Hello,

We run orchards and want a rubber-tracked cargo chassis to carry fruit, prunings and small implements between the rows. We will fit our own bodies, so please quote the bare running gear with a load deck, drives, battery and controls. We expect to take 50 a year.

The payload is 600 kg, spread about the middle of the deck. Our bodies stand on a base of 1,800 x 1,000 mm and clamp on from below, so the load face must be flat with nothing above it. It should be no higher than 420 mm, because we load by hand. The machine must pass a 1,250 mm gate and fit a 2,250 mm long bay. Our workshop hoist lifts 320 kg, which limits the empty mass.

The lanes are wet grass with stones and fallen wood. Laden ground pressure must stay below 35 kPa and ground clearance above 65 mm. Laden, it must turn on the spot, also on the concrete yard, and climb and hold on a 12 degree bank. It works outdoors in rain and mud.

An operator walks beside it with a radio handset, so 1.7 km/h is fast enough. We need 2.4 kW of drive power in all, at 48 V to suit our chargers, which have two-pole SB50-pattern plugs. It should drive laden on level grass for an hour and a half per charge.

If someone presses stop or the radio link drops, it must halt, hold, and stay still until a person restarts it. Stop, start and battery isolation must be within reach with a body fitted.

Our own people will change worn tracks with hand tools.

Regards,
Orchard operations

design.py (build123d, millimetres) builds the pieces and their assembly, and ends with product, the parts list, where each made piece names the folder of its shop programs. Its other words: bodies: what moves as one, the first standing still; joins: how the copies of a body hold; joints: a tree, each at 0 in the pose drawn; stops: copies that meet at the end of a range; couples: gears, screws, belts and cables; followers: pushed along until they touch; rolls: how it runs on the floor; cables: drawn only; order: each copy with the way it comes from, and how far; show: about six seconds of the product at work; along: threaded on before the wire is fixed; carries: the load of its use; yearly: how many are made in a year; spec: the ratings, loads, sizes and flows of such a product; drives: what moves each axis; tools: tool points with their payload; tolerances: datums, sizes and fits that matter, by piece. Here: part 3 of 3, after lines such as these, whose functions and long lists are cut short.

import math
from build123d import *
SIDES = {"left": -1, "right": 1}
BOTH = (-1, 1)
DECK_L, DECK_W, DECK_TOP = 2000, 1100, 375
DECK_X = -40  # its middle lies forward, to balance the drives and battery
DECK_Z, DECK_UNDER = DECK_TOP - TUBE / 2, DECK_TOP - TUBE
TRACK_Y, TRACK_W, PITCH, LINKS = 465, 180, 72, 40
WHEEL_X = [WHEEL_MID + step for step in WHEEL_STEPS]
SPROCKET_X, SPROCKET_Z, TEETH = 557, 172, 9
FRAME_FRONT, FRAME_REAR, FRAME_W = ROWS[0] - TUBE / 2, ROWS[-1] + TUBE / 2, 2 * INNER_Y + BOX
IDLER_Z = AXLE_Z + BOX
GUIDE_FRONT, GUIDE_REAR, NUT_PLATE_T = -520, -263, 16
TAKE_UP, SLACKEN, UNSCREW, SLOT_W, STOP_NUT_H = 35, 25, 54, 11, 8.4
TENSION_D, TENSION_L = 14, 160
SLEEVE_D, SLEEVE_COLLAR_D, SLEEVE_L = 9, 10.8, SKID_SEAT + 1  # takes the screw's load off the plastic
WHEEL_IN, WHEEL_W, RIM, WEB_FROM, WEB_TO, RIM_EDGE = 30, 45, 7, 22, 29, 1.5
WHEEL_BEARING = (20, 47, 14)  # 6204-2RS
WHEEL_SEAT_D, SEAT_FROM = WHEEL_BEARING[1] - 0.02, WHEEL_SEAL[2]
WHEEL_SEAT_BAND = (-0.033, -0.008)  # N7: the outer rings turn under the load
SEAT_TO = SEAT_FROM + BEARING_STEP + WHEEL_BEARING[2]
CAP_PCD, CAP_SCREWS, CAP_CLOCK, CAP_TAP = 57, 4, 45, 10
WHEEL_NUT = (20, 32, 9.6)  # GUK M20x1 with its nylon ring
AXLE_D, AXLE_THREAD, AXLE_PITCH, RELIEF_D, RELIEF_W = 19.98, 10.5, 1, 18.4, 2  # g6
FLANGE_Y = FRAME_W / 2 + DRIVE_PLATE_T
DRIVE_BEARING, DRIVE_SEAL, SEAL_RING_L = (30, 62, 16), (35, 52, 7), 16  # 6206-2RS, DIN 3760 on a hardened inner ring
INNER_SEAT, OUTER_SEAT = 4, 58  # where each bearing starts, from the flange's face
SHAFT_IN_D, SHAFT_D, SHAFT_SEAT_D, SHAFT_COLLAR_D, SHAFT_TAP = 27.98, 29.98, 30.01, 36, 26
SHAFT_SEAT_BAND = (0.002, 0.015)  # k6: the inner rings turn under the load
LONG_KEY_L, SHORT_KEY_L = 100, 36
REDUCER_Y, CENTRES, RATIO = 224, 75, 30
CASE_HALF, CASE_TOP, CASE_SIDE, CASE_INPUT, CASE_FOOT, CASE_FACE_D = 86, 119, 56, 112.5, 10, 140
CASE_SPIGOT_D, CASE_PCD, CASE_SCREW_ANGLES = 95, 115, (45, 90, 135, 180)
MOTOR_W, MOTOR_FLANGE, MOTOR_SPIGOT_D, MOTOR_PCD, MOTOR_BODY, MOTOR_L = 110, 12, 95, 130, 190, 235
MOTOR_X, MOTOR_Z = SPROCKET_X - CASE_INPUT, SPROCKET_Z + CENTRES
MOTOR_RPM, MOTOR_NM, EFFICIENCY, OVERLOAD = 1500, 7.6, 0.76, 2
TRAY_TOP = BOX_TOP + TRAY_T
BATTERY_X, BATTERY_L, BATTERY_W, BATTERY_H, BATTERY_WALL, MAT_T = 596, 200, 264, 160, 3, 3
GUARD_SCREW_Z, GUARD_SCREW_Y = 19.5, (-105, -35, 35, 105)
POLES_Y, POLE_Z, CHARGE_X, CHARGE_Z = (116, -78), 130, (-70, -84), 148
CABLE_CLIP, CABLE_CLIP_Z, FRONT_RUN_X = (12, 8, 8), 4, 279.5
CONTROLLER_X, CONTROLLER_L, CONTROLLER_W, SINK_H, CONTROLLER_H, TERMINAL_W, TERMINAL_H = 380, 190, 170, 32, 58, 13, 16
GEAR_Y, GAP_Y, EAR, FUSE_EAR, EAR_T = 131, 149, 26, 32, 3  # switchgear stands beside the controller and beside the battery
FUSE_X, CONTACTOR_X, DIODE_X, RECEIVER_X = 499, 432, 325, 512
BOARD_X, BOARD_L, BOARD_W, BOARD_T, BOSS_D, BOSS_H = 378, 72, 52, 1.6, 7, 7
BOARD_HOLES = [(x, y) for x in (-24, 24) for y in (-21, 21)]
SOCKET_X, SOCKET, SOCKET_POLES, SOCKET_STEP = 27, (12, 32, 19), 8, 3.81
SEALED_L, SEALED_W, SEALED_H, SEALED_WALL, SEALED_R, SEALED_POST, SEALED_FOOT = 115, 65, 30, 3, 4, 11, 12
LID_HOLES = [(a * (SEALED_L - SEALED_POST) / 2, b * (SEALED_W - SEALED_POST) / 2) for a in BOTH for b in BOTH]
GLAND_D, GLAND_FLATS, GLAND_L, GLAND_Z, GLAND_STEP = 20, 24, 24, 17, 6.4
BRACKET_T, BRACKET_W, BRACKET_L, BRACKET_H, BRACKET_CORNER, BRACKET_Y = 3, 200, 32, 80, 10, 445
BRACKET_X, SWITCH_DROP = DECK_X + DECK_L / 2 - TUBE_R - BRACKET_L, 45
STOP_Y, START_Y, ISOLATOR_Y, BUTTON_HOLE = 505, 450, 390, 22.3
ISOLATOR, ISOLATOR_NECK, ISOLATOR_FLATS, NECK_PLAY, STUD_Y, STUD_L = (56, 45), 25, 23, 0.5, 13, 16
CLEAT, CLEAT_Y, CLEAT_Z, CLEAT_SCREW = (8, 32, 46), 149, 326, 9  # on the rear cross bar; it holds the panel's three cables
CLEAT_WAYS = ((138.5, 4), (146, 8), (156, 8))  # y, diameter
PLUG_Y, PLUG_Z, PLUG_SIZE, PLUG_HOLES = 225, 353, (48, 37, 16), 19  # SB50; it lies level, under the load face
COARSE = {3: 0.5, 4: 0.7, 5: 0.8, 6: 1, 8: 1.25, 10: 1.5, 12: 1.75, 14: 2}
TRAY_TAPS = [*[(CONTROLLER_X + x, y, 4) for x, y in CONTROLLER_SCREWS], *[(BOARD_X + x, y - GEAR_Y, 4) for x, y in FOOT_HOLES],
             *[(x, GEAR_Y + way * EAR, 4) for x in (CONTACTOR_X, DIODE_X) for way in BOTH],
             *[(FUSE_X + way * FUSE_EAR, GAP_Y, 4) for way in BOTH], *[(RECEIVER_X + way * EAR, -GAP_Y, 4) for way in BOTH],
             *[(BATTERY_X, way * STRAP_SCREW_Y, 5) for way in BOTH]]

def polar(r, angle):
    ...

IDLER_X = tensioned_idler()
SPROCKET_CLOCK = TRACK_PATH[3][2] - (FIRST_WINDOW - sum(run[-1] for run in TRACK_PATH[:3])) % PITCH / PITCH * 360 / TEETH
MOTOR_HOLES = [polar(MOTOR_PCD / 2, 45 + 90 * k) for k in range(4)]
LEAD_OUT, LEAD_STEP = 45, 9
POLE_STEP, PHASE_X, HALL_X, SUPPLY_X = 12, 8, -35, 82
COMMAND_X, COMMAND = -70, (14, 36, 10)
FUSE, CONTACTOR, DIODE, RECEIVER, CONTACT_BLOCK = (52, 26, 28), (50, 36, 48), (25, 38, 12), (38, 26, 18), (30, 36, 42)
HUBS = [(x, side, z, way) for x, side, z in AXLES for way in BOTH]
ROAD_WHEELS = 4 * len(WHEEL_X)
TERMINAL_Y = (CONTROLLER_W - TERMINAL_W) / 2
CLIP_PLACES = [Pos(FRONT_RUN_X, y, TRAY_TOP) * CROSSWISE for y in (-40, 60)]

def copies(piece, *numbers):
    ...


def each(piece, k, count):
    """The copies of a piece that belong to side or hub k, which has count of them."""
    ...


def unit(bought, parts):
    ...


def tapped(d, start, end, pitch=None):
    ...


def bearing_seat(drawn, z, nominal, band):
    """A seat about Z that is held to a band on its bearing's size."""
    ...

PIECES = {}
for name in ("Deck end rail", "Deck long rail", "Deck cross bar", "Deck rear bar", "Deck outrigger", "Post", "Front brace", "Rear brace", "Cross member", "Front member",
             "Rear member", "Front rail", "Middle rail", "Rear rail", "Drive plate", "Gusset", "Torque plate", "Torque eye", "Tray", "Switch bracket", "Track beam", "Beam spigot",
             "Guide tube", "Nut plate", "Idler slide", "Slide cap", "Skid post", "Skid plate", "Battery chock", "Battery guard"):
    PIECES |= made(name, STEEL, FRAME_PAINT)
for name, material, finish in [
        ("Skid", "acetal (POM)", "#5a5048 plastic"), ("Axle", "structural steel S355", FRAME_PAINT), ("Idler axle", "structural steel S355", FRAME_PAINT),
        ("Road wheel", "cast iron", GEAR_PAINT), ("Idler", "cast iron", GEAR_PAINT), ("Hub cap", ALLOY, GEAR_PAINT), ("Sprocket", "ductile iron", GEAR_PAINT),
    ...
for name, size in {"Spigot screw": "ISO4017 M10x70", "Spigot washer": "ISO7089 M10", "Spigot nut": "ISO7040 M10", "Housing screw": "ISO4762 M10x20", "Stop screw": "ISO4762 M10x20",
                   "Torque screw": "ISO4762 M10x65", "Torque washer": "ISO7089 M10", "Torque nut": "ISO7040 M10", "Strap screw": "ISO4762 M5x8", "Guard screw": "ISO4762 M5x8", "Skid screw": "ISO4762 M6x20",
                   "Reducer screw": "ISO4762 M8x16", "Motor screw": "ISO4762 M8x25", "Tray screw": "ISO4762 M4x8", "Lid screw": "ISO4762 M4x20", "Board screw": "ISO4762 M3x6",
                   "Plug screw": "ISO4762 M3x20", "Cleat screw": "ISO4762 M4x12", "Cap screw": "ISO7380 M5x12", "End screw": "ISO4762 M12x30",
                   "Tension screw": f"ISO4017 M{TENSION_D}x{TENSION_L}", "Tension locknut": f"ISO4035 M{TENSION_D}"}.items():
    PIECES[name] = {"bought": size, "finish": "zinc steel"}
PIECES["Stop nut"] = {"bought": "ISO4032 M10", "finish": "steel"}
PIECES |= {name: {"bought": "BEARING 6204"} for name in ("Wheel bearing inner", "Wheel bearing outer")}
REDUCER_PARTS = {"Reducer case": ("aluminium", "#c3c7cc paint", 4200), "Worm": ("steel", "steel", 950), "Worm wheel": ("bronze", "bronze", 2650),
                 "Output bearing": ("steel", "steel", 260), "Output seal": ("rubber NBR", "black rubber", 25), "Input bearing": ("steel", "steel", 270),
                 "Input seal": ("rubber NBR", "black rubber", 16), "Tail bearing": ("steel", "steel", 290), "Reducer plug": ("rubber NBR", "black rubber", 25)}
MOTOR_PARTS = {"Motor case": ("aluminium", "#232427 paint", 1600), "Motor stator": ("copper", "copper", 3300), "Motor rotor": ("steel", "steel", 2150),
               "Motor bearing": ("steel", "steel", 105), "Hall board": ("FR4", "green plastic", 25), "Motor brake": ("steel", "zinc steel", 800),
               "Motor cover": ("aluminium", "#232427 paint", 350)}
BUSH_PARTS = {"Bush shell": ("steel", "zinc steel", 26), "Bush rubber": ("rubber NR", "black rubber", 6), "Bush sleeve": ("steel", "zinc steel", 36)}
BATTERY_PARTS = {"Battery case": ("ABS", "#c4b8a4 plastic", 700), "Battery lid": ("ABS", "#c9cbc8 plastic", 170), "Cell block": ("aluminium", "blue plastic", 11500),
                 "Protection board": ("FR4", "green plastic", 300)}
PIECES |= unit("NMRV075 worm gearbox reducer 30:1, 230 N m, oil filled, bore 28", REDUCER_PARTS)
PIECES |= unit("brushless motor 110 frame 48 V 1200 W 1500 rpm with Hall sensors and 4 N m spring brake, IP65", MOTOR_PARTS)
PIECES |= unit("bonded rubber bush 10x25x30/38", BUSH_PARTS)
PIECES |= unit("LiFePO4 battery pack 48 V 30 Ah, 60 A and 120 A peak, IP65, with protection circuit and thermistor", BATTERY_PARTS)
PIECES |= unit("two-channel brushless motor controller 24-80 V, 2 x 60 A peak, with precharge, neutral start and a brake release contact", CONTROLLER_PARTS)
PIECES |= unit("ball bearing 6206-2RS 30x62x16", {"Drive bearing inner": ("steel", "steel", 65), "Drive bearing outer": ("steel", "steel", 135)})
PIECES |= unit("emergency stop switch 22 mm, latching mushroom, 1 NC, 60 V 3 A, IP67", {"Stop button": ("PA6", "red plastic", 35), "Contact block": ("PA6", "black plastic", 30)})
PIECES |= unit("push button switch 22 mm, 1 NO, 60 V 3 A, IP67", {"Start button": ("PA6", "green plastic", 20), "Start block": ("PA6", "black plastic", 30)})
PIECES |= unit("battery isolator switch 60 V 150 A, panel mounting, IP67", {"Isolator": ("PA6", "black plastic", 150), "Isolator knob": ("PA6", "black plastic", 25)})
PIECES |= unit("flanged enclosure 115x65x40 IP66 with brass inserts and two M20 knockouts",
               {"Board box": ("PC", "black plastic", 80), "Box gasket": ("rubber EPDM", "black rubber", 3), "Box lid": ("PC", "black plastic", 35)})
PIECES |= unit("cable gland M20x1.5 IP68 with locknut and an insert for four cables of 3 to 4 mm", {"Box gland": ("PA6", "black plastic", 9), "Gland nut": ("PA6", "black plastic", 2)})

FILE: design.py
for name, bought, material, finish, grams in [
        ("Track", "rubber track 180x72x40 with steel cores and cords", "rubber", "#2a2a2c rubber", 19000),
        ("Wheel seal", "shaft seal DIN 3760 28x40x7 NBR", "rubber NBR", "black rubber", 8), ("Drive seal", "shaft seal DIN 3760 35x52x7 NBR", "rubber NBR", "black rubber", 12),
        ("Wheel nut", "self-locking bearing nut GUK M20x1 with nylon insert", "steel", "zinc steel", 26), ("Circlip", "circlip DIN 472 62x2", "spring steel", "blackened steel", 11),
        ("Seal ring", f"hardened and ground inner ring IR 30x35x{SEAL_RING_L}", "steel", "steel", 31), ("Shaft clip", "circlip DIN 471 28x1.5", "spring steel", "blackened steel", 3),
        ("Reducer key", f"parallel key DIN 6885 A 8x7x{LONG_KEY_L}", "steel", "steel", 43), ("Sprocket key", f"parallel key DIN 6885 A 8x7x{SHORT_KEY_L}", "steel", "steel", 13),
        ("Skid sleeve", f"flanged compression limiter for M6, {SLEEVE_D}x{SLEEVE_L}", "steel", "zinc steel", 3),
        ("Motor washer", "spring washer DIN 7980 8", "spring steel", "zinc steel", 1), ("Cable clip", "self-adhesive cable clip 4 mm", "PA6", "black plastic", 1),
        ("Main fuse", "covered fuse holder with two separate ways, 125 A and 3 A, 80 V DC", "PA6", "black plastic", 70),
        ("Bypass diode", "potted Schottky diode module 100 V 80 A with insulated base and leads", "PA6", "black plastic", 50), ("Cable cleat", "snap-in cable cleat, three ways", "PA6", "black plastic", 10),
        ("Contactor", "DC contactor 150 A, coil 48 V 6 W", "PA6", "black plastic", 300), ("Receiver", "radio receiver 2.4 GHz 5 V with failsafe output, IP65", "ABS", "black plastic", 30),
        ("Board socket", "pluggable terminal connector 3.81 mm, 8 poles, 8 A, upright header and coded plug", "PA6", "#8fd19a plastic", 10),
        ("Charging plug", "two-pole connector SB50 50 A", "PC", "#c9ccd2 plastic", 45)]:
    PIECES |= unit(bought, {name: (material, finish, grams)})
PIECES["Wheel nut"]["threads"] = [tapped(WHEEL_NUT[0], (0, 0, 0), (0, 0, WHEEL_NUT[2]), AXLE_PITCH)]
PIECES["Box gland"]["threads"] = [tapped(GLAND_D, (0, 0, 0), (0, 0, -9), 1.5) | {"male": True}]
PIECES["Gland nut"]["threads"] = [tapped(GLAND_D, (0, 0, 0), (0, 0, 5), 1.5)]
PIECES["Isolator"]["threads"] = [tapped(ISOLATOR_NECK, (0, 0, -BRACKET_T), (0, 0, 8), 1.5) | {"male": True}]
PIECES["Isolator knob"]["threads"] = [tapped(ISOLATOR_NECK, (0, 0, 0), (0, 0, 9), 1.5)]
PIECES["Board box"]["threads"] = [*[tapped(3, (x, y, BOSS_H), (x, y, BOSS_H - 5.5)) for x, y in BOARD_HOLES], *[tapped(4, (x, y, SEALED_H), (x, y, SEALED_H - 12)) for x, y in LID_HOLES]]
PIECES["Reducer case"]["threads"] = [
    *[tapped(8, (-CASE_INPUT, y, CENTRES + z), (MOTOR_FLANGE - CASE_INPUT, y, CENTRES + z)) for y, z in MOTOR_HOLES],
    *[tapped(8, (x, way * CASE_SIDE, z), (x, way * (CASE_SIDE - 14), z)) for x, z in (polar(CASE_PCD / 2, angle) for angle in CASE_SCREW_ANGLES) for way in BOTH]]
TOLERANCES = {name: {"features": [bearing_seat(WHEEL_SEAT_D, (SEAT_FROM + SEAT_TO) / 2, WHEEL_BEARING[1], WHEEL_SEAT_BAND)]} for name in ("Road wheel", "Idler")}
SHAFT_SEATS = [bearing_seat(SHAFT_SEAT_D, FLANGE_Y + z + DRIVE_BEARING[2] / 2, DRIVE_BEARING[0], SHAFT_SEAT_BAND) for z in (INNER_SEAT, OUTER_SEAT)]
TOLERANCES["Drive shaft"] = {"datums": [[(SHAFT_D + SHAFT_COLLAR_D) / 4, 0, FLANGE_Y + OUTER_SEAT], SHAFT_SEATS[-1]["at"]], "features": SHAFT_SEATS}  # the outer bearing's shoulder and seat


def hub_wheel(k):
    return f"Road wheel-{k}" if k <= ROAD_WHEELS else f"Idler-{k - ROAD_WHEELS}"


def hub_name(k):
    x, side, z, way = HUBS[k - 1]
    return f"{'left' if side < 0 else 'right'} {'outer' if way == side else 'inner'} " + (f"wheel {WHEEL_X.index(x) + 1}" if k <= ROAD_WHEELS else "idler")


def unit_copies(parts, k):
    return [name for part in parts for name in each(part, k, 2 if part in ("Output bearing", "Output seal", "Motor bearing") else 1)]


def put(names, way, travel):
    return {"put": [names] if isinstance(names, str) else names, "from": list(way), "travel": travel}


def wheel_steps(hubs):
    """Wheels that go on from one side: the seal's spacer, the wheel with its seal, bearings and second spacer, the locknut and the cap."""
    out, back = (0, HUBS[hubs[0] - 1][3], 0), (0, -HUBS[hubs[0] - 1][3], 0)
    steps = [put([each("Wheel spacer", k, 2)[0] for k in hubs], out, 65)]
    for k in hubs:
        first, second = (list(pair) for pair in zip(each("Wheel bearing outer", k, 2), each("Wheel bearing inner", k, 2)))
        steps += [{"group": hub_name(k), "steps": [{"put": [hub_wheel(k)]}, put(f"Wheel seal-{k}", back, 15), put(first, out, 45), put(each("Wheel spacer", k, 2)[1], out, 45), put(second, out, 45)]},
                  put("@" + hub_name(k), out, 65)]
    return steps + [put(copies("Wheel nut", *hubs), out, 20), put(copies("Hub cap", *hubs), out, 20), put([screw for k in hubs for screw in each("Cap screw", k, CAP_SCREWS)], out, 20)]


ABOVE, BELOW, AHEAD, BEHIND = (0, 0, 1), (0, 0, -1), (-1, 0, 0), (1, 0, 0)
DECK_BARS = copies("Deck cross bar", 1, 2, 3) + ["Deck rear bar-1"]
BODIES = {"frame": []}
JOINTS, COUPLES, FOLLOWERS, STOPS, DRIVES = [], [], [], [], []
WELDS = [("Tray-1", "Cross member-2"), ("Tray-1", "Rear member-1"), ("Battery chock-1", "Tray-1"), ("Switch bracket-1", "Deck end rail-2")]  # MIG
JOINS = [["Battery mat-1", "Tray-1", "glue"], *[[name, "Interlock board-1", "solder"] for name in each("Board socket", 1, 2)]]
JOINS += [[name, "Tray-1", "glue"] for name in each("Cable clip", 1, len(CLIP_PLACES))] + [[name, "Battery strap-1", "glue"] for name in each("Strap pad", 1, 2)]
JOINS += [["Battery lid-1", "Battery case-1", "glue"], ["Cell block-1", "Battery case-1", "glue"], ["Protection board-1", "Cell block-1", "glue"]]  # the pack is sold sealed
# Every screw without a spring washer or locknut is set with medium-strength threadlocker, of a plastic-safe grade where it goes into or through plastic; neither is listed
ORDER = [
    put(copies("Cross member", 1, 2) + ["Front member-1", "Rear member-1"], ABOVE, 60),
    put([f"{rail} rail-{k}" for rail in ("Front", "Middle", "Rear") for k in (1, 2)], ABOVE, 60),
    put(copies("Torque eye", 1, 2), ABOVE, 60), put(copies("Drive plate", 1, 2), ABOVE, 60), put(each("Gusset", 1, 4), ABOVE, 110),
    put("Tray-1", ABOVE, 110), put("Battery chock-1", ABOVE, 110), put(each("Post", 1, 8), ABOVE, 60),
    put(copies("Deck long rail", 1, 2), ABOVE, 50), put(DECK_BARS, ABOVE, 50), put(copies("Deck end rail", 1, 2), ABOVE, 50), put(each("Deck outrigger", 1, 8), ABOVE, 50),
    put(copies("Deck long rail", 3, 4), ABOVE, 50), put(copies("Front brace", 1, 2), (-1, 0, -1), 60), put(copies("Rear brace", 1, 2), (1, 0, -1), 60),
    put("Switch bracket-1", BELOW, 30)]

for n, (name, side) in enumerate(SIDES.items(), 1):
    out, inward = (0, side, 0), (0, -side, 0)
    road = [k for k, hub in enumerate(HUBS[:ROAD_WHEELS], 1) if hub[1] == side]
    idlers = [ROAD_WHEELS + 2 * n - 1, ROAD_WHEELS + 2 * n]
    inner_road, inner_idler = ([k for k in hubs if HUBS[k - 1][3] != side] for hubs in (road, idlers))
    outer_hubs = [k for k in road + idlers if HUBS[k - 1][3] == side]
    inner_rail, outer_rail = f"Deck long rail-{n}", f"Deck long rail-{n + 2}"
    members = ["Front member-1", "Cross member-1", "Cross member-2", "Rear member-1"]
    key_way = (polar(1, SPROCKET_CLOCK + 360 / TEETH)[0], 0, polar(1, SPROCKET_CLOCK + 360 / TEETH)[1])

    WELDS += [(rail, end) for rail in (inner_rail, outer_rail) for end in copies("Deck end rail", 1, 2)]
    WELDS += [(bar, inner_rail) for bar in DECK_BARS] + [(bar, rail) for bar in each("Deck outrigger", n, 4) for rail in (inner_rail, outer_rail)]
    WELDS += [(stay, other) for stay, member in zip(each("Post", n, 4), members) for other in (member, inner_rail)]
    WELDS += [(f"{rail} rail-{n}", member) for k, rail in enumerate(("Front", "Middle", "Rear")) for member in members[k:k + 2]]
    WELDS += [(f"{end} brace-{n}", other) for end in ("Front", "Rear") for other in (f"{end} member-1", inner_rail)]
    WELDS += [(f"Drive plate-{n}", f"Rear rail-{n}"), *[(web, other) for web in each("Gusset", n, 2) for other in (f"Drive plate-{n}", f"Rear rail-{n}")]]
    WELDS += [(part, f"Rear rail-{n}") for part in (f"Torque eye-{n}", each("Post", n, 4)[-1])]
    WELDS += [(part, f"Track beam-{n}") for part in (*each("Beam spigot", n, 2), f"Guide tube-{n}", f"Skid post-{n}")]
    WELDS += [(f"Nut plate-{n}", f"Guide tube-{n}"), (f"Skid plate-{n}", f"Skid post-{n}"), (f"Slide cap-{n}", f"Idler slide-{n}"), (f"Stop nut-{n}", f"Guide tube-{n}")]  # the nut is tacked
    WELDS += [(f"Idler axle-{n}", f"Idler slide-{n}"), *[(pin, f"Track beam-{n}") for pin in each("Axle", n, len(WHEEL_X))]]
    JOINS += [[part, f"Drive shaft-{n}", "press"] for part in (*each("Drive bearing inner", n, 2), f"Seal ring-{n}")]
    JOINS += [[f"Circlip-{n}", f"Bearing housing-{n}", "snap"], [f"Shaft clip-{n}", f"Drive shaft-{n}", "snap"]]
    JOINS += [[f"Drive seal-{n}", f"Bearing housing-{n}", "press"], [f"Bush shell-{n}", f"Torque eye-{n}", "press"]]

    BODIES[f"{name} sprocket"] = [f"{part}-{n}" for part in ("Sprocket", "Drive shaft", "Reducer key", "Sprocket key", "Shaft clip", "Seal ring", "End washer", "End screw", "Worm wheel")] + each("Drive bearing inner", n, 2)
    BODIES[f"{name} rotor"] = [f"Motor rotor-{n}", f"Worm-{n}"]
    BODIES[f"{name} slide"] = [f"Idler slide-{n}", f"Slide cap-{n}", f"Idler axle-{n}",
                               *[part for k in idlers for part in (f"Wheel nut-{k}", *each("Wheel spacer", k, 2), *each("Wheel bearing inner", k, 2))]]
    BODIES[f"{name} tension screw"] = [f"Tension screw-{n}"]
    JOINTS += [
        {"name": f"{name} track", "type": "hinge", "on": "frame", "moves": f"{name} sprocket", "at": [SPROCKET_X, side * TRACK_Y, SPROCKET_Z], "axis": [0, -1, 0]},
        {"name": f"{name} rotor", "type": "hinge", "on": "frame", "moves": f"{name} rotor", "at": [MOTOR_X, side * REDUCER_Y, MOTOR_Z], "axis": [1, 0, 0]},
        {"name": f"{name} tension", "type": "screw", "on": "frame", "moves": f"{name} tension screw", "at": [GUIDE_REAR, side * TRACK_Y, IDLER_Z], "axis": [-1, 0, 0],
         "pitch": COARSE[TENSION_D], "range": [360 * way / COARSE[TENSION_D] for way in (-UNSCREW, TAKE_UP)], "comes_out": True},
        {"name": f"{name} slide", "type": "slide", "on": "frame", "moves": f"{name} slide", "at": [IDLER_X, side * TRACK_Y, IDLER_Z], "axis": [-1, 0, 0], "range": [-SLACKEN, TAKE_UP]}]
    STOPS += [{"joint": f"{name} slide", "at": at, "between": [f"Idler slide-{n}", f"Stop screw-{n}"]} for at in (-SLACKEN, TAKE_UP)]
    FOLLOWERS.append({"joint": f"{name} slide", "between": [f"Slide cap-{n}", f"Tension screw-{n}"], "toward": -1})  # the track's tension holds it on the screw
    COUPLES.append({"follows": f"{name} rotor", "drive": f"{name} track", "ratio": RATIO, "between": [f"Worm-{n}", f"Worm wheel-{n}"], "unit": True})
    DRIVES.append({"joint": f"{name} track", "by": [f"Motor stator-{n}", f"Motor rotor-{n}"], "rated": int(MOTOR_NM * RATIO * EFFICIENCY),
                   "peak": int(MOTOR_NM * RATIO * EFFICIENCY * OVERLOAD), "speed": 6 * MOTOR_RPM / RATIO, "brake": True})
    for k in road + idlers:
        x, _, z, way = HUBS[k - 1]
        BODIES[hub_name(k)] = [hub_wheel(k), f"Wheel seal-{k}", f"Hub cap-{k}", *each("Wheel bearing outer", k, 2), *each("Cap screw", k, CAP_SCREWS)]
        JOINS += [[part, hub_wheel(k), "press"] for part in (f"Wheel seal-{k}", *each("Wheel bearing outer", k, 2))]
        JOINTS.append({"name": hub_name(k), "type": "hinge", "on": "frame" if k in road else f"{name} slide", "moves": hub_name(k),
                       "at": [x, side * TRACK_Y + way * (WHEEL_IN + WHEEL_W / 2), z], "axis": [0, -1, 0]})
        COUPLES.append({"follows": hub_name(k), "drive": f"{name} track", "between": [hub_wheel(k), f"Sprocket-{n}"], "belt": f"Track-{n}"})

    drive_rings = [list(pair) for pair in zip(each("Drive bearing outer", n, 2), each("Drive bearing inner", n, 2))]
    spigot_washers = each("Spigot washer", n, 4), each("Spigot washer", n + 2, 4)
    ORDER += [
        put(unit_copies(BUSH_PARTS, n), out, 45),
        {"group": f"{name} reducer", "steps": [{"put": unit_copies(REDUCER_PARTS, n)}, put(f"Torque plate-{n}", out, 20), put(each("Reducer screw", n, 4), out, 25)]},
        {"put": [f"@{name} reducer"], "path": [[0, 0, 40], [-28, 0, 0], [0, 0, 260]]},
        put(f"Torque washer-{n + 2}", ABOVE, 30), put(f"Torque screw-{n}", out, 70), put(f"Torque washer-{n}", inward, 25), put(f"Torque nut-{n}", inward, 25),
        {"group": f"{name} shaft", "steps": [{"put": [f"Drive shaft-{n}"]}, put(drive_rings[0], inward, 220), put(drive_rings[1], out, 90), put(f"Seal ring-{n}", out, 70)]},
        {"group": f"{name} final drive", "steps": [{"put": [f"Bearing housing-{n}"]}, put(f"@{name} shaft", inward, 150), put(f"Circlip-{n}", inward, 210),
                                                   put(f"Drive seal-{n}", out, 70), put([f"Reducer key-{n}", f"Sprocket key-{n}"], key_way, 20)]},
        put(f"@{name} final drive", out, 400), put(each("Housing screw", n, 4), out, 30), put(f"Shaft clip-{n}", inward, 15),
        put(unit_copies(MOTOR_PARTS, n), AHEAD, 60), put(each("Motor washer", n, 4), AHEAD, 10), put(each("Motor screw", n, 4), AHEAD, 40),
        {"group": f"{name} idler unit", "steps": [{"put": [f"Idler slide-{n}"]}, put(f"Slide cap-{n}", BEHIND, 20), put(f"Idler axle-{n}", out, 120), *wheel_steps(inner_idler)]},
        {"group": f"{name} track unit", "steps": [
            {"put": [f"Track beam-{n}"]}, put(each("Beam spigot", n, 2), inward, 20), put(each("Axle", n, len(WHEEL_X)), out, 120),
            {"group": f"{name} guide", "steps": [{"put": [f"Guide tube-{n}"]}, put(f"Nut plate-{n}", BEHIND, 20), put(f"Stop nut-{n}", ABOVE, 20)]}, put(f"@{name} guide", ABOVE, 20),
            put(f"Skid post-{n}", ABOVE, 20), put(f"Skid plate-{n}", ABOVE, 20),
            {"group": f"{name} adjuster", "steps": [{"put": [f"Tension screw-{n}"]}, put(f"Tension locknut-{n}", AHEAD, 60)]}, put(f"@{name} adjuster", BEHIND, 45),
            *wheel_steps(inner_road), put(f"@{name} idler unit", AHEAD, 240), put(f"Stop screw-{n}", ABOVE, 40)]},
        put(f"@{name} track unit", out, 200), put(spigot_washers[0], BELOW, 5), put(each("Spigot screw", n, 4), BELOW, 72),
        *[{"put": names, "path": [[0, 0, 75], [70, 0, 0], [0, 0, 200]]} for names in (spigot_washers[1], each("Spigot nut", n, 4))],
        # The slack track is wrapped round the loose sprocket. Both then slide on sideways, with the skid, before the outer wheels: no horn has to cross a rim.
        {"group": f"{name} track set", "steps": [{"put": [f"Sprocket-{n}"]}, {"put": [f"Track-{n}"], "in_place": "wound"},
                                                 {"group": f"{name} skid", "steps": [{"put": [f"Skid-{n}"]}, put(each("Skid sleeve", n, 2), ABOVE, 50)]}, put(f"@{name} skid", BELOW, 40)]},
        put(f"@{name} track set", out, 200), put(f"End washer-{n}", out, 20), put(f"End screw-{n}", out, 40), put(each("Skid screw", n, 2), ABOVE, 100),
        *wheel_steps(outer_hubs)]

JOINS += [[a, b, "weld"] for a, b in WELDS]
ORDER += [
    put(each("Cable clip", 1, len(CLIP_PLACES)), ABOVE, 10),
    put(["Controller base-1", "Controller board-1", "Controller cover-1", "Command socket-1", *[name for part in ("Phase terminal", "Supply terminal", "Signal socket") for name in each(part, 1, 2)]], ABOVE, 100),
    {"group": "board", "steps": [{"put": ["Interlock board-1"]}, put(each("Board socket", 1, 2), ABOVE, 15)]},
    {"group": "interlock", "steps": [
        {"put": ["Board box-1"]}, put("Box gland-1", AHEAD, 15), put("Gland nut-1", BEHIND, 10), put("Box gland-2", BEHIND, 15), put("Gland nut-2", AHEAD, 10),
        put("@board", ABOVE, 40), put(each("Board screw", 1, 4), ABOVE, 40), put("Box gasket-1", ABOVE, 10), put("Box lid-1", ABOVE, 10), put(each("Lid screw", 1, 4), ABOVE, 25)]},
    put("@interlock", ABOVE, 60), put(["Main fuse-1", "Contactor-1", "Bypass diode-1", "Receiver-1"], ABOVE, 100), put(each("Tray screw", 1, sum(d == 4 for *_, d in TRAY_TAPS)), ABOVE, 20),
    put(["Stop button-1", "Start button-1"], BEHIND, 30), put(["Contact block-1", "Start block-1"], AHEAD, 20), put("Isolator-1", AHEAD, 20), put("Isolator knob-1", BEHIND, 20),
    put("Battery mat-1", ABOVE, 30), {"put": unit_copies(BATTERY_PARTS, 1), "path": [[0, 0, 22], [260, 0, 0]]},
    {"group": "strap", "steps": [{"put": ["Battery strap-1"]}, put(each("Strap pad", 1, 2), BELOW, 20)]}, put("@strap", ABOVE, 240), put(each("Strap screw", 1, 2), ABOVE, 20),
    put("Battery guard-1", BEHIND, 60), put(each("Guard screw", 1, len(GUARD_SCREW_Y)), BEHIND, 20),
    put("Cable cleat-1", AHEAD, 20), put(each("Cleat screw", 1, 2), AHEAD, 20), put("Charging plug-1", BEHIND, 30), put(each("Plug screw", 1, 2), BEHIND, 30)]


def lead(d, colour, *corners):
    """A cable on the frame along straights, with a bend of 3.6 diameters' radius at each corner."""
    points = [Vector(corner) for corner in corners]
    ways = [(b - a).normalized() for a, b in zip(points, points[1:])]
    through = [(points[0], ways[0])]
    for corner, before, after in zip(points[1:], ways, ways[1:]):
        half = math.radians(before.get_angle(after)) / 2
        radius = 3.6 * d
        through += [(corner - before * radius * math.tan(half), before), (corner + (after - before).normalized() * radius * (1 / math.cos(half) - 1), (before + after).normalized()),
                    (corner + after * radius * math.tan(half), after)]
    through.append((points[-1], ways[-1]))
    return {"d": d, "finish": f"{colour} plastic", "through": [["frame", list(at), list(way)] for at, way in through]}


def through_gland(way, y, z):
    """The tip of a gland and the board's plug behind it, for the cable in one of its four holes."""
    at = (y * GLAND_STEP / 2 - GEAR_Y, TRAY_TOP + GLAND_Z + z * GLAND_STEP / 2)
    return at, (BOARD_X + way * (SOCKET_X + SOCKET[0] / 2), *at)


# Supply rails
#   48 V, 60 A (120 A peak): battery, 125 A fuse, isolator on the switch panel, contactor, controller and back to the battery, in 16 mm2.
#     A diode across the contactor leads braking current back to the battery when the contactor is open.
#   48 V, 1 A: from the isolator's side of the contactor through the holder's 3 A way, the board's 2 A fuse and the stop button to the board's relay.
#     The start button pulls that relay in, and it holds itself only while the stop button is out and the receiver reports a radio link.
#     It feeds the contactor's coil and both brakes, so that after a stop or a lost link nothing moves until start is pressed again.
#   5 V, 0.1 A: from the board's converter to the receiver.
#   Charging, 56 V, 10 A: from the grey plug to the pack's own protected input, in 6 mm2; this leaves the pack room for a descent.
# Loads and inputs
#   Each motor, 30 A (60 A peak): one channel of the controller, three 6 mm2 phase leads; its Hall sensors: a five-core cable to the same channel.
#   Each brake, 0.4 A: a two-core cable from the board's front plug. A transistor of their own frees the brakes only while the controller closes its
#     release contact (two cores to the command socket): they are set at neutral stick, while it starts up, and on any fault.
#   The contactor's coil, 0.13 A: a two-core cable from the front plug. Stop and start buttons: a three-core cable from the rear plug.
#   Receiver: three cores to the rear plug, four to the controller's command socket.
# The frame carries no current. Each motor's five leads are tied into one loop; ties, lugs and ferrules aren't drawn
TERMINAL_Z, TERMINAL_TOP, TERMINAL_FACE = TRAY_TOP + SINK_H + TERMINAL_H / 2, TRAY_TOP + SINK_H + TERMINAL_H, CONTROLLER_W / 2
POLE_X, POLE_UNDER = BATTERY_X - BATTERY_L / 2 - 11, TRAY_TOP + MAT_T + POLE_Z - 8
LEAD_X, LEAD_Z, OVER_Z, RUN_Z = MOTOR_X - MOTOR_L - 4, MOTOR_Z - LEAD_OUT, TRAY_TOP + CONTROLLER_H + 10, TRAY_TOP + CABLE_CLIP_Z
MINUS_AT, PLUS_AT = ((CONTROLLER_X + SUPPLY_X, side * TERMINAL_Y) for side in BOTH)
FUSE_TOP, FUSE_SIDE, CONTACTOR_TOP, CONTACTOR_FRONT = TRAY_TOP + FUSE[2], GAP_Y - FUSE[1] / 2, TRAY_TOP + CONTACTOR[2], CONTACTOR_X - CONTACTOR[0] / 2
(BUTTON_LANE, _), (BACK_LANE, _), (OUT_LANE, _) = CLEAT_WAYS
SWITCH_Z, STUD_X, BLOCK_X = DECK_UNDER - SWITCH_DROP, BRACKET_X - ISOLATOR[1] - STUD_L, BRACKET_X - CONTACT_BLOCK[2]
COMMAND_AT, COMMAND_Z = CONTROLLER_X + COMMAND_X, TRAY_TOP + CONTROLLER_H + COMMAND[2] / 2
CABLES = [
    lead(8, "red", (POLE_X, POLES_Y[0], POLE_UNDER), (POLE_X, POLES_Y[0], 240), (POLE_X, OUT_LANE, 200), (POLE_X, OUT_LANE, FUSE_TOP)),
    lead(8, "red", (FUSE_X + 14, OUT_LANE, FUSE_TOP), (FUSE_X + 14, OUT_LANE, 215), (595, OUT_LANE, CLEAT_Z), (690, OUT_LANE, CLEAT_Z),
         (STUD_X - 53, ISOLATOR_Y + STUD_Y, SWITCH_Z + 15), (STUD_X - 20, ISOLATOR_Y + STUD_Y, SWITCH_Z), (STUD_X, ISOLATOR_Y + STUD_Y, SWITCH_Z)),
    lead(8, "red", (CONTACTOR_X + 13, GEAR_Y + 4, CONTACTOR_TOP), (CONTACTOR_X + 13, GEAR_Y + 4, 255), (545, BACK_LANE, 255), (595, BACK_LANE, CLEAT_Z), (696, BACK_LANE, CLEAT_Z),
         (STUD_X - 53, ISOLATOR_Y - STUD_Y, SWITCH_Z + 15), (STUD_X - 20, ISOLATOR_Y - STUD_Y, SWITCH_Z), (STUD_X, ISOLATOR_Y - STUD_Y, SWITCH_Z)),
    lead(8, "red", (CONTACTOR_X - 13, GEAR_Y, CONTACTOR_TOP), (CONTACTOR_X - 13, GEAR_Y, 250), (*PLUS_AT, 250), (*PLUS_AT, TERMINAL_TOP)),
    lead(8, "black", (POLE_X, POLES_Y[1], POLE_UNDER), (POLE_X, POLES_Y[1], 245), (*MINUS_AT, 210), (*MINUS_AT, TERMINAL_TOP)),
    *[lead(5, "red", (DIODE_X + DIODE[0] / 2, y, 147), (360, y, 147), (385, y, 172), (CONTACTOR_FRONT, y, 172)) for y in (GEAR_Y - 9, GEAR_Y + 9)],
    lead(3, "red", (CONTACTOR_X + 13, GEAR_Y - CONTACTOR[1] / 2, 160), (CONTACTOR_X + 13, 100, 160), (FUSE_X - 19, 100, 160), (FUSE_X - 19, FUSE_SIDE, 160)),
    lead(4, "black", (BLOCK_X, STOP_Y - 8, SWITCH_Z), (BLOCK_X - 25, STOP_Y - 8, SWITCH_Z), (BLOCK_X - 25, START_Y, SWITCH_Z), (BLOCK_X, START_Y, SWITCH_Z)),
    lead(3, "grey", (RECEIVER_X - 10, -GAP_Y + 6, TRAY_TOP + RECEIVER[2]), (RECEIVER_X - 10, -GAP_Y + 6, 185), (470, -GAP_Y + 6, COMMAND_Z + 5), (430, -10, COMMAND_Z + 5),
         (380, 8, COMMAND_Z), (COMMAND_AT + COMMAND[0] / 2, 8, COMMAND_Z))]
(supply, supply_end), (ground, ground_end), (buttons, buttons_end), (radio, radio_end) = (through_gland(1, y, z) for y, z in ((1, 1), (1, -1), (-1, 1), (-1, -1)))
(coil, coil_end), (release, release_end), *brakes = (through_gland(-1, y, z) for y, z in ((1, -1), (1, 1), (-1, 1), (-1, -1)))
CABLES += [
    lead(3, "red", (FUSE_X - 12, FUSE_SIDE, 164), (FUSE_X - 12, -90, 164), (FUSE_X - 12, *supply), supply_end),
    lead(3, "black", (MINUS_AT[0], -TERMINAL_FACE, TERMINAL_Z), (MINUS_AT[0], -101, TERMINAL_Z), (480, -101, 154), (480, *ground), ground_end),
    lead(4, "black", (BLOCK_X, STOP_Y + 8, SWITCH_Z), (810, STOP_Y + 8, SWITCH_Z), (725, 195, SWITCH_Z), (700, BUTTON_LANE - 4, 305), (675, BUTTON_LANE, CLEAT_Z), (598, BUTTON_LANE, CLEAT_Z), (530, BUTTON_LANE, 178),
         (482, BUTTON_LANE, 178), (482, -60, 178), (490, -100, 178), (490, *buttons), buttons_end),
    lead(3, "grey", (RECEIVER_X - RECEIVER[0] / 2, -GAP_Y + 7, radio[1]), (484, -GAP_Y + 7, radio[1]), (468, *radio), radio_end),
    lead(4, "black", (CONTACTOR_FRONT, GEAR_Y, 160), (FRONT_RUN_X, GEAR_Y, 160), (FRONT_RUN_X, 85, RUN_Z), (FRONT_RUN_X, -65, RUN_Z), (FRONT_RUN_X, -95, coil[1]), (FRONT_RUN_X, *coil), coil_end),
    lead(3, "grey", (COMMAND_AT - COMMAND[0] / 2, -8, COMMAND_Z), (FRONT_RUN_X, -8, COMMAND_Z), (FRONT_RUN_X, -90, release[1] + 4), (FRONT_RUN_X, *release), release_end)]
for side, (gland_at, gland_end) in zip(BOTH, brakes):
    exits = [side * (REDUCER_Y + k * LEAD_STEP) for k in range(-2, 3)]
    poles = [CONTROLLER_X + PHASE_X + k * POLE_STEP for k in (1, 0, -1)] + [CONTROLLER_X + HALL_X]
    for k, colour in enumerate(("blue", "green", "yellow", "black")):  # three phases and the Hall cable
        turn_x, run_y = LEAD_X - 24 - 6 * k, side * (158 - 8 * k)
        CABLES.append(lead(5, colour, (LEAD_X, exits[k], LEAD_Z), (turn_x, exits[k], LEAD_Z), (turn_x, run_y, 175), (235, run_y, 175), (280, run_y, OVER_Z), (poles[k] - 48, run_y, OVER_Z),
                           (poles[k], side * 106, TERMINAL_Z + 14), (poles[k], side * TERMINAL_FACE, TERMINAL_Z)))
    home = [(LEAD_X - 49, *gland_at)] if side < 0 else [(LEAD_X - 49, 124, 170), (270, 110, 150), (270, *gland_at)]
    CABLES.append(lead(4, "black", (LEAD_X, exits[4], LEAD_Z), (LEAD_X - 49, exits[4], LEAD_Z), *home, gland_end))
for k, x in enumerate(CHARGE_X):
    plug_x, plug_z, turn_y, under_z = FRAME_REAR + PLUG_SIZE[2] / 2, PLUG_Z + 16 * k - 8, PLUG_Y + 45 + 12 * k, 308 + 8 * k
    at = (BATTERY_X + x, BATTERY_W / 2 + 6, TRAY_TOP + MAT_T + CHARGE_Z)
    CABLES.append(lead(5, "red", (plug_x, PLUG_Y + PLUG_SIZE[0] / 2, plug_z), (plug_x, turn_y, plug_z), (plug_x, turn_y, under_z), (at[0], turn_y, under_z),
                       (at[0], 178, under_z), (at[0], 152, at[2]), at))

product = {
    "name": "Rubber-tracked cargo chassis, 600 kg",
    "yearly": 50,
    "pieces": PIECES,
    "tolerances": TOLERANCES,
    "bodies": BODIES,
    "joins": JOINS,
    "joints": JOINTS,
    "stops": STOPS,
    "couples": COUPLES,
    "followers": FOLLOWERS,
    "rolls": {"along": [-1, 0, 0], "wheels": []},  # it runs on its tracks, not on wheels
    "drives": DRIVES,
    "tools": [{"on": "Deck cross bar-2", "at": [DECK_X, 0, DECK_TOP], "payload_kg": 600}],
    "carries": [{"on": [*each("Deck long rail", 1, 4), *DECK_BARS], "newtons": 5900}],
    "cables": CABLES,
    "order": ORDER,
    "show": [{"move": {"roll": 2 * TEETH * PITCH, "left track": 720, "right track": 720}, "seconds": 2.5},
             {"move": {"left track": 540, "right track": 900}, "seconds": 1.5},
             {"move": {"roll": 0, "left track": -180, "right track": 180}, "seconds": 2.5}],
    "spec": {"size": [DECK_L, 2 * TRACK_Y + TRACK_W, None], "grams": 250000, "volts": 48, "watts": 2400},
}
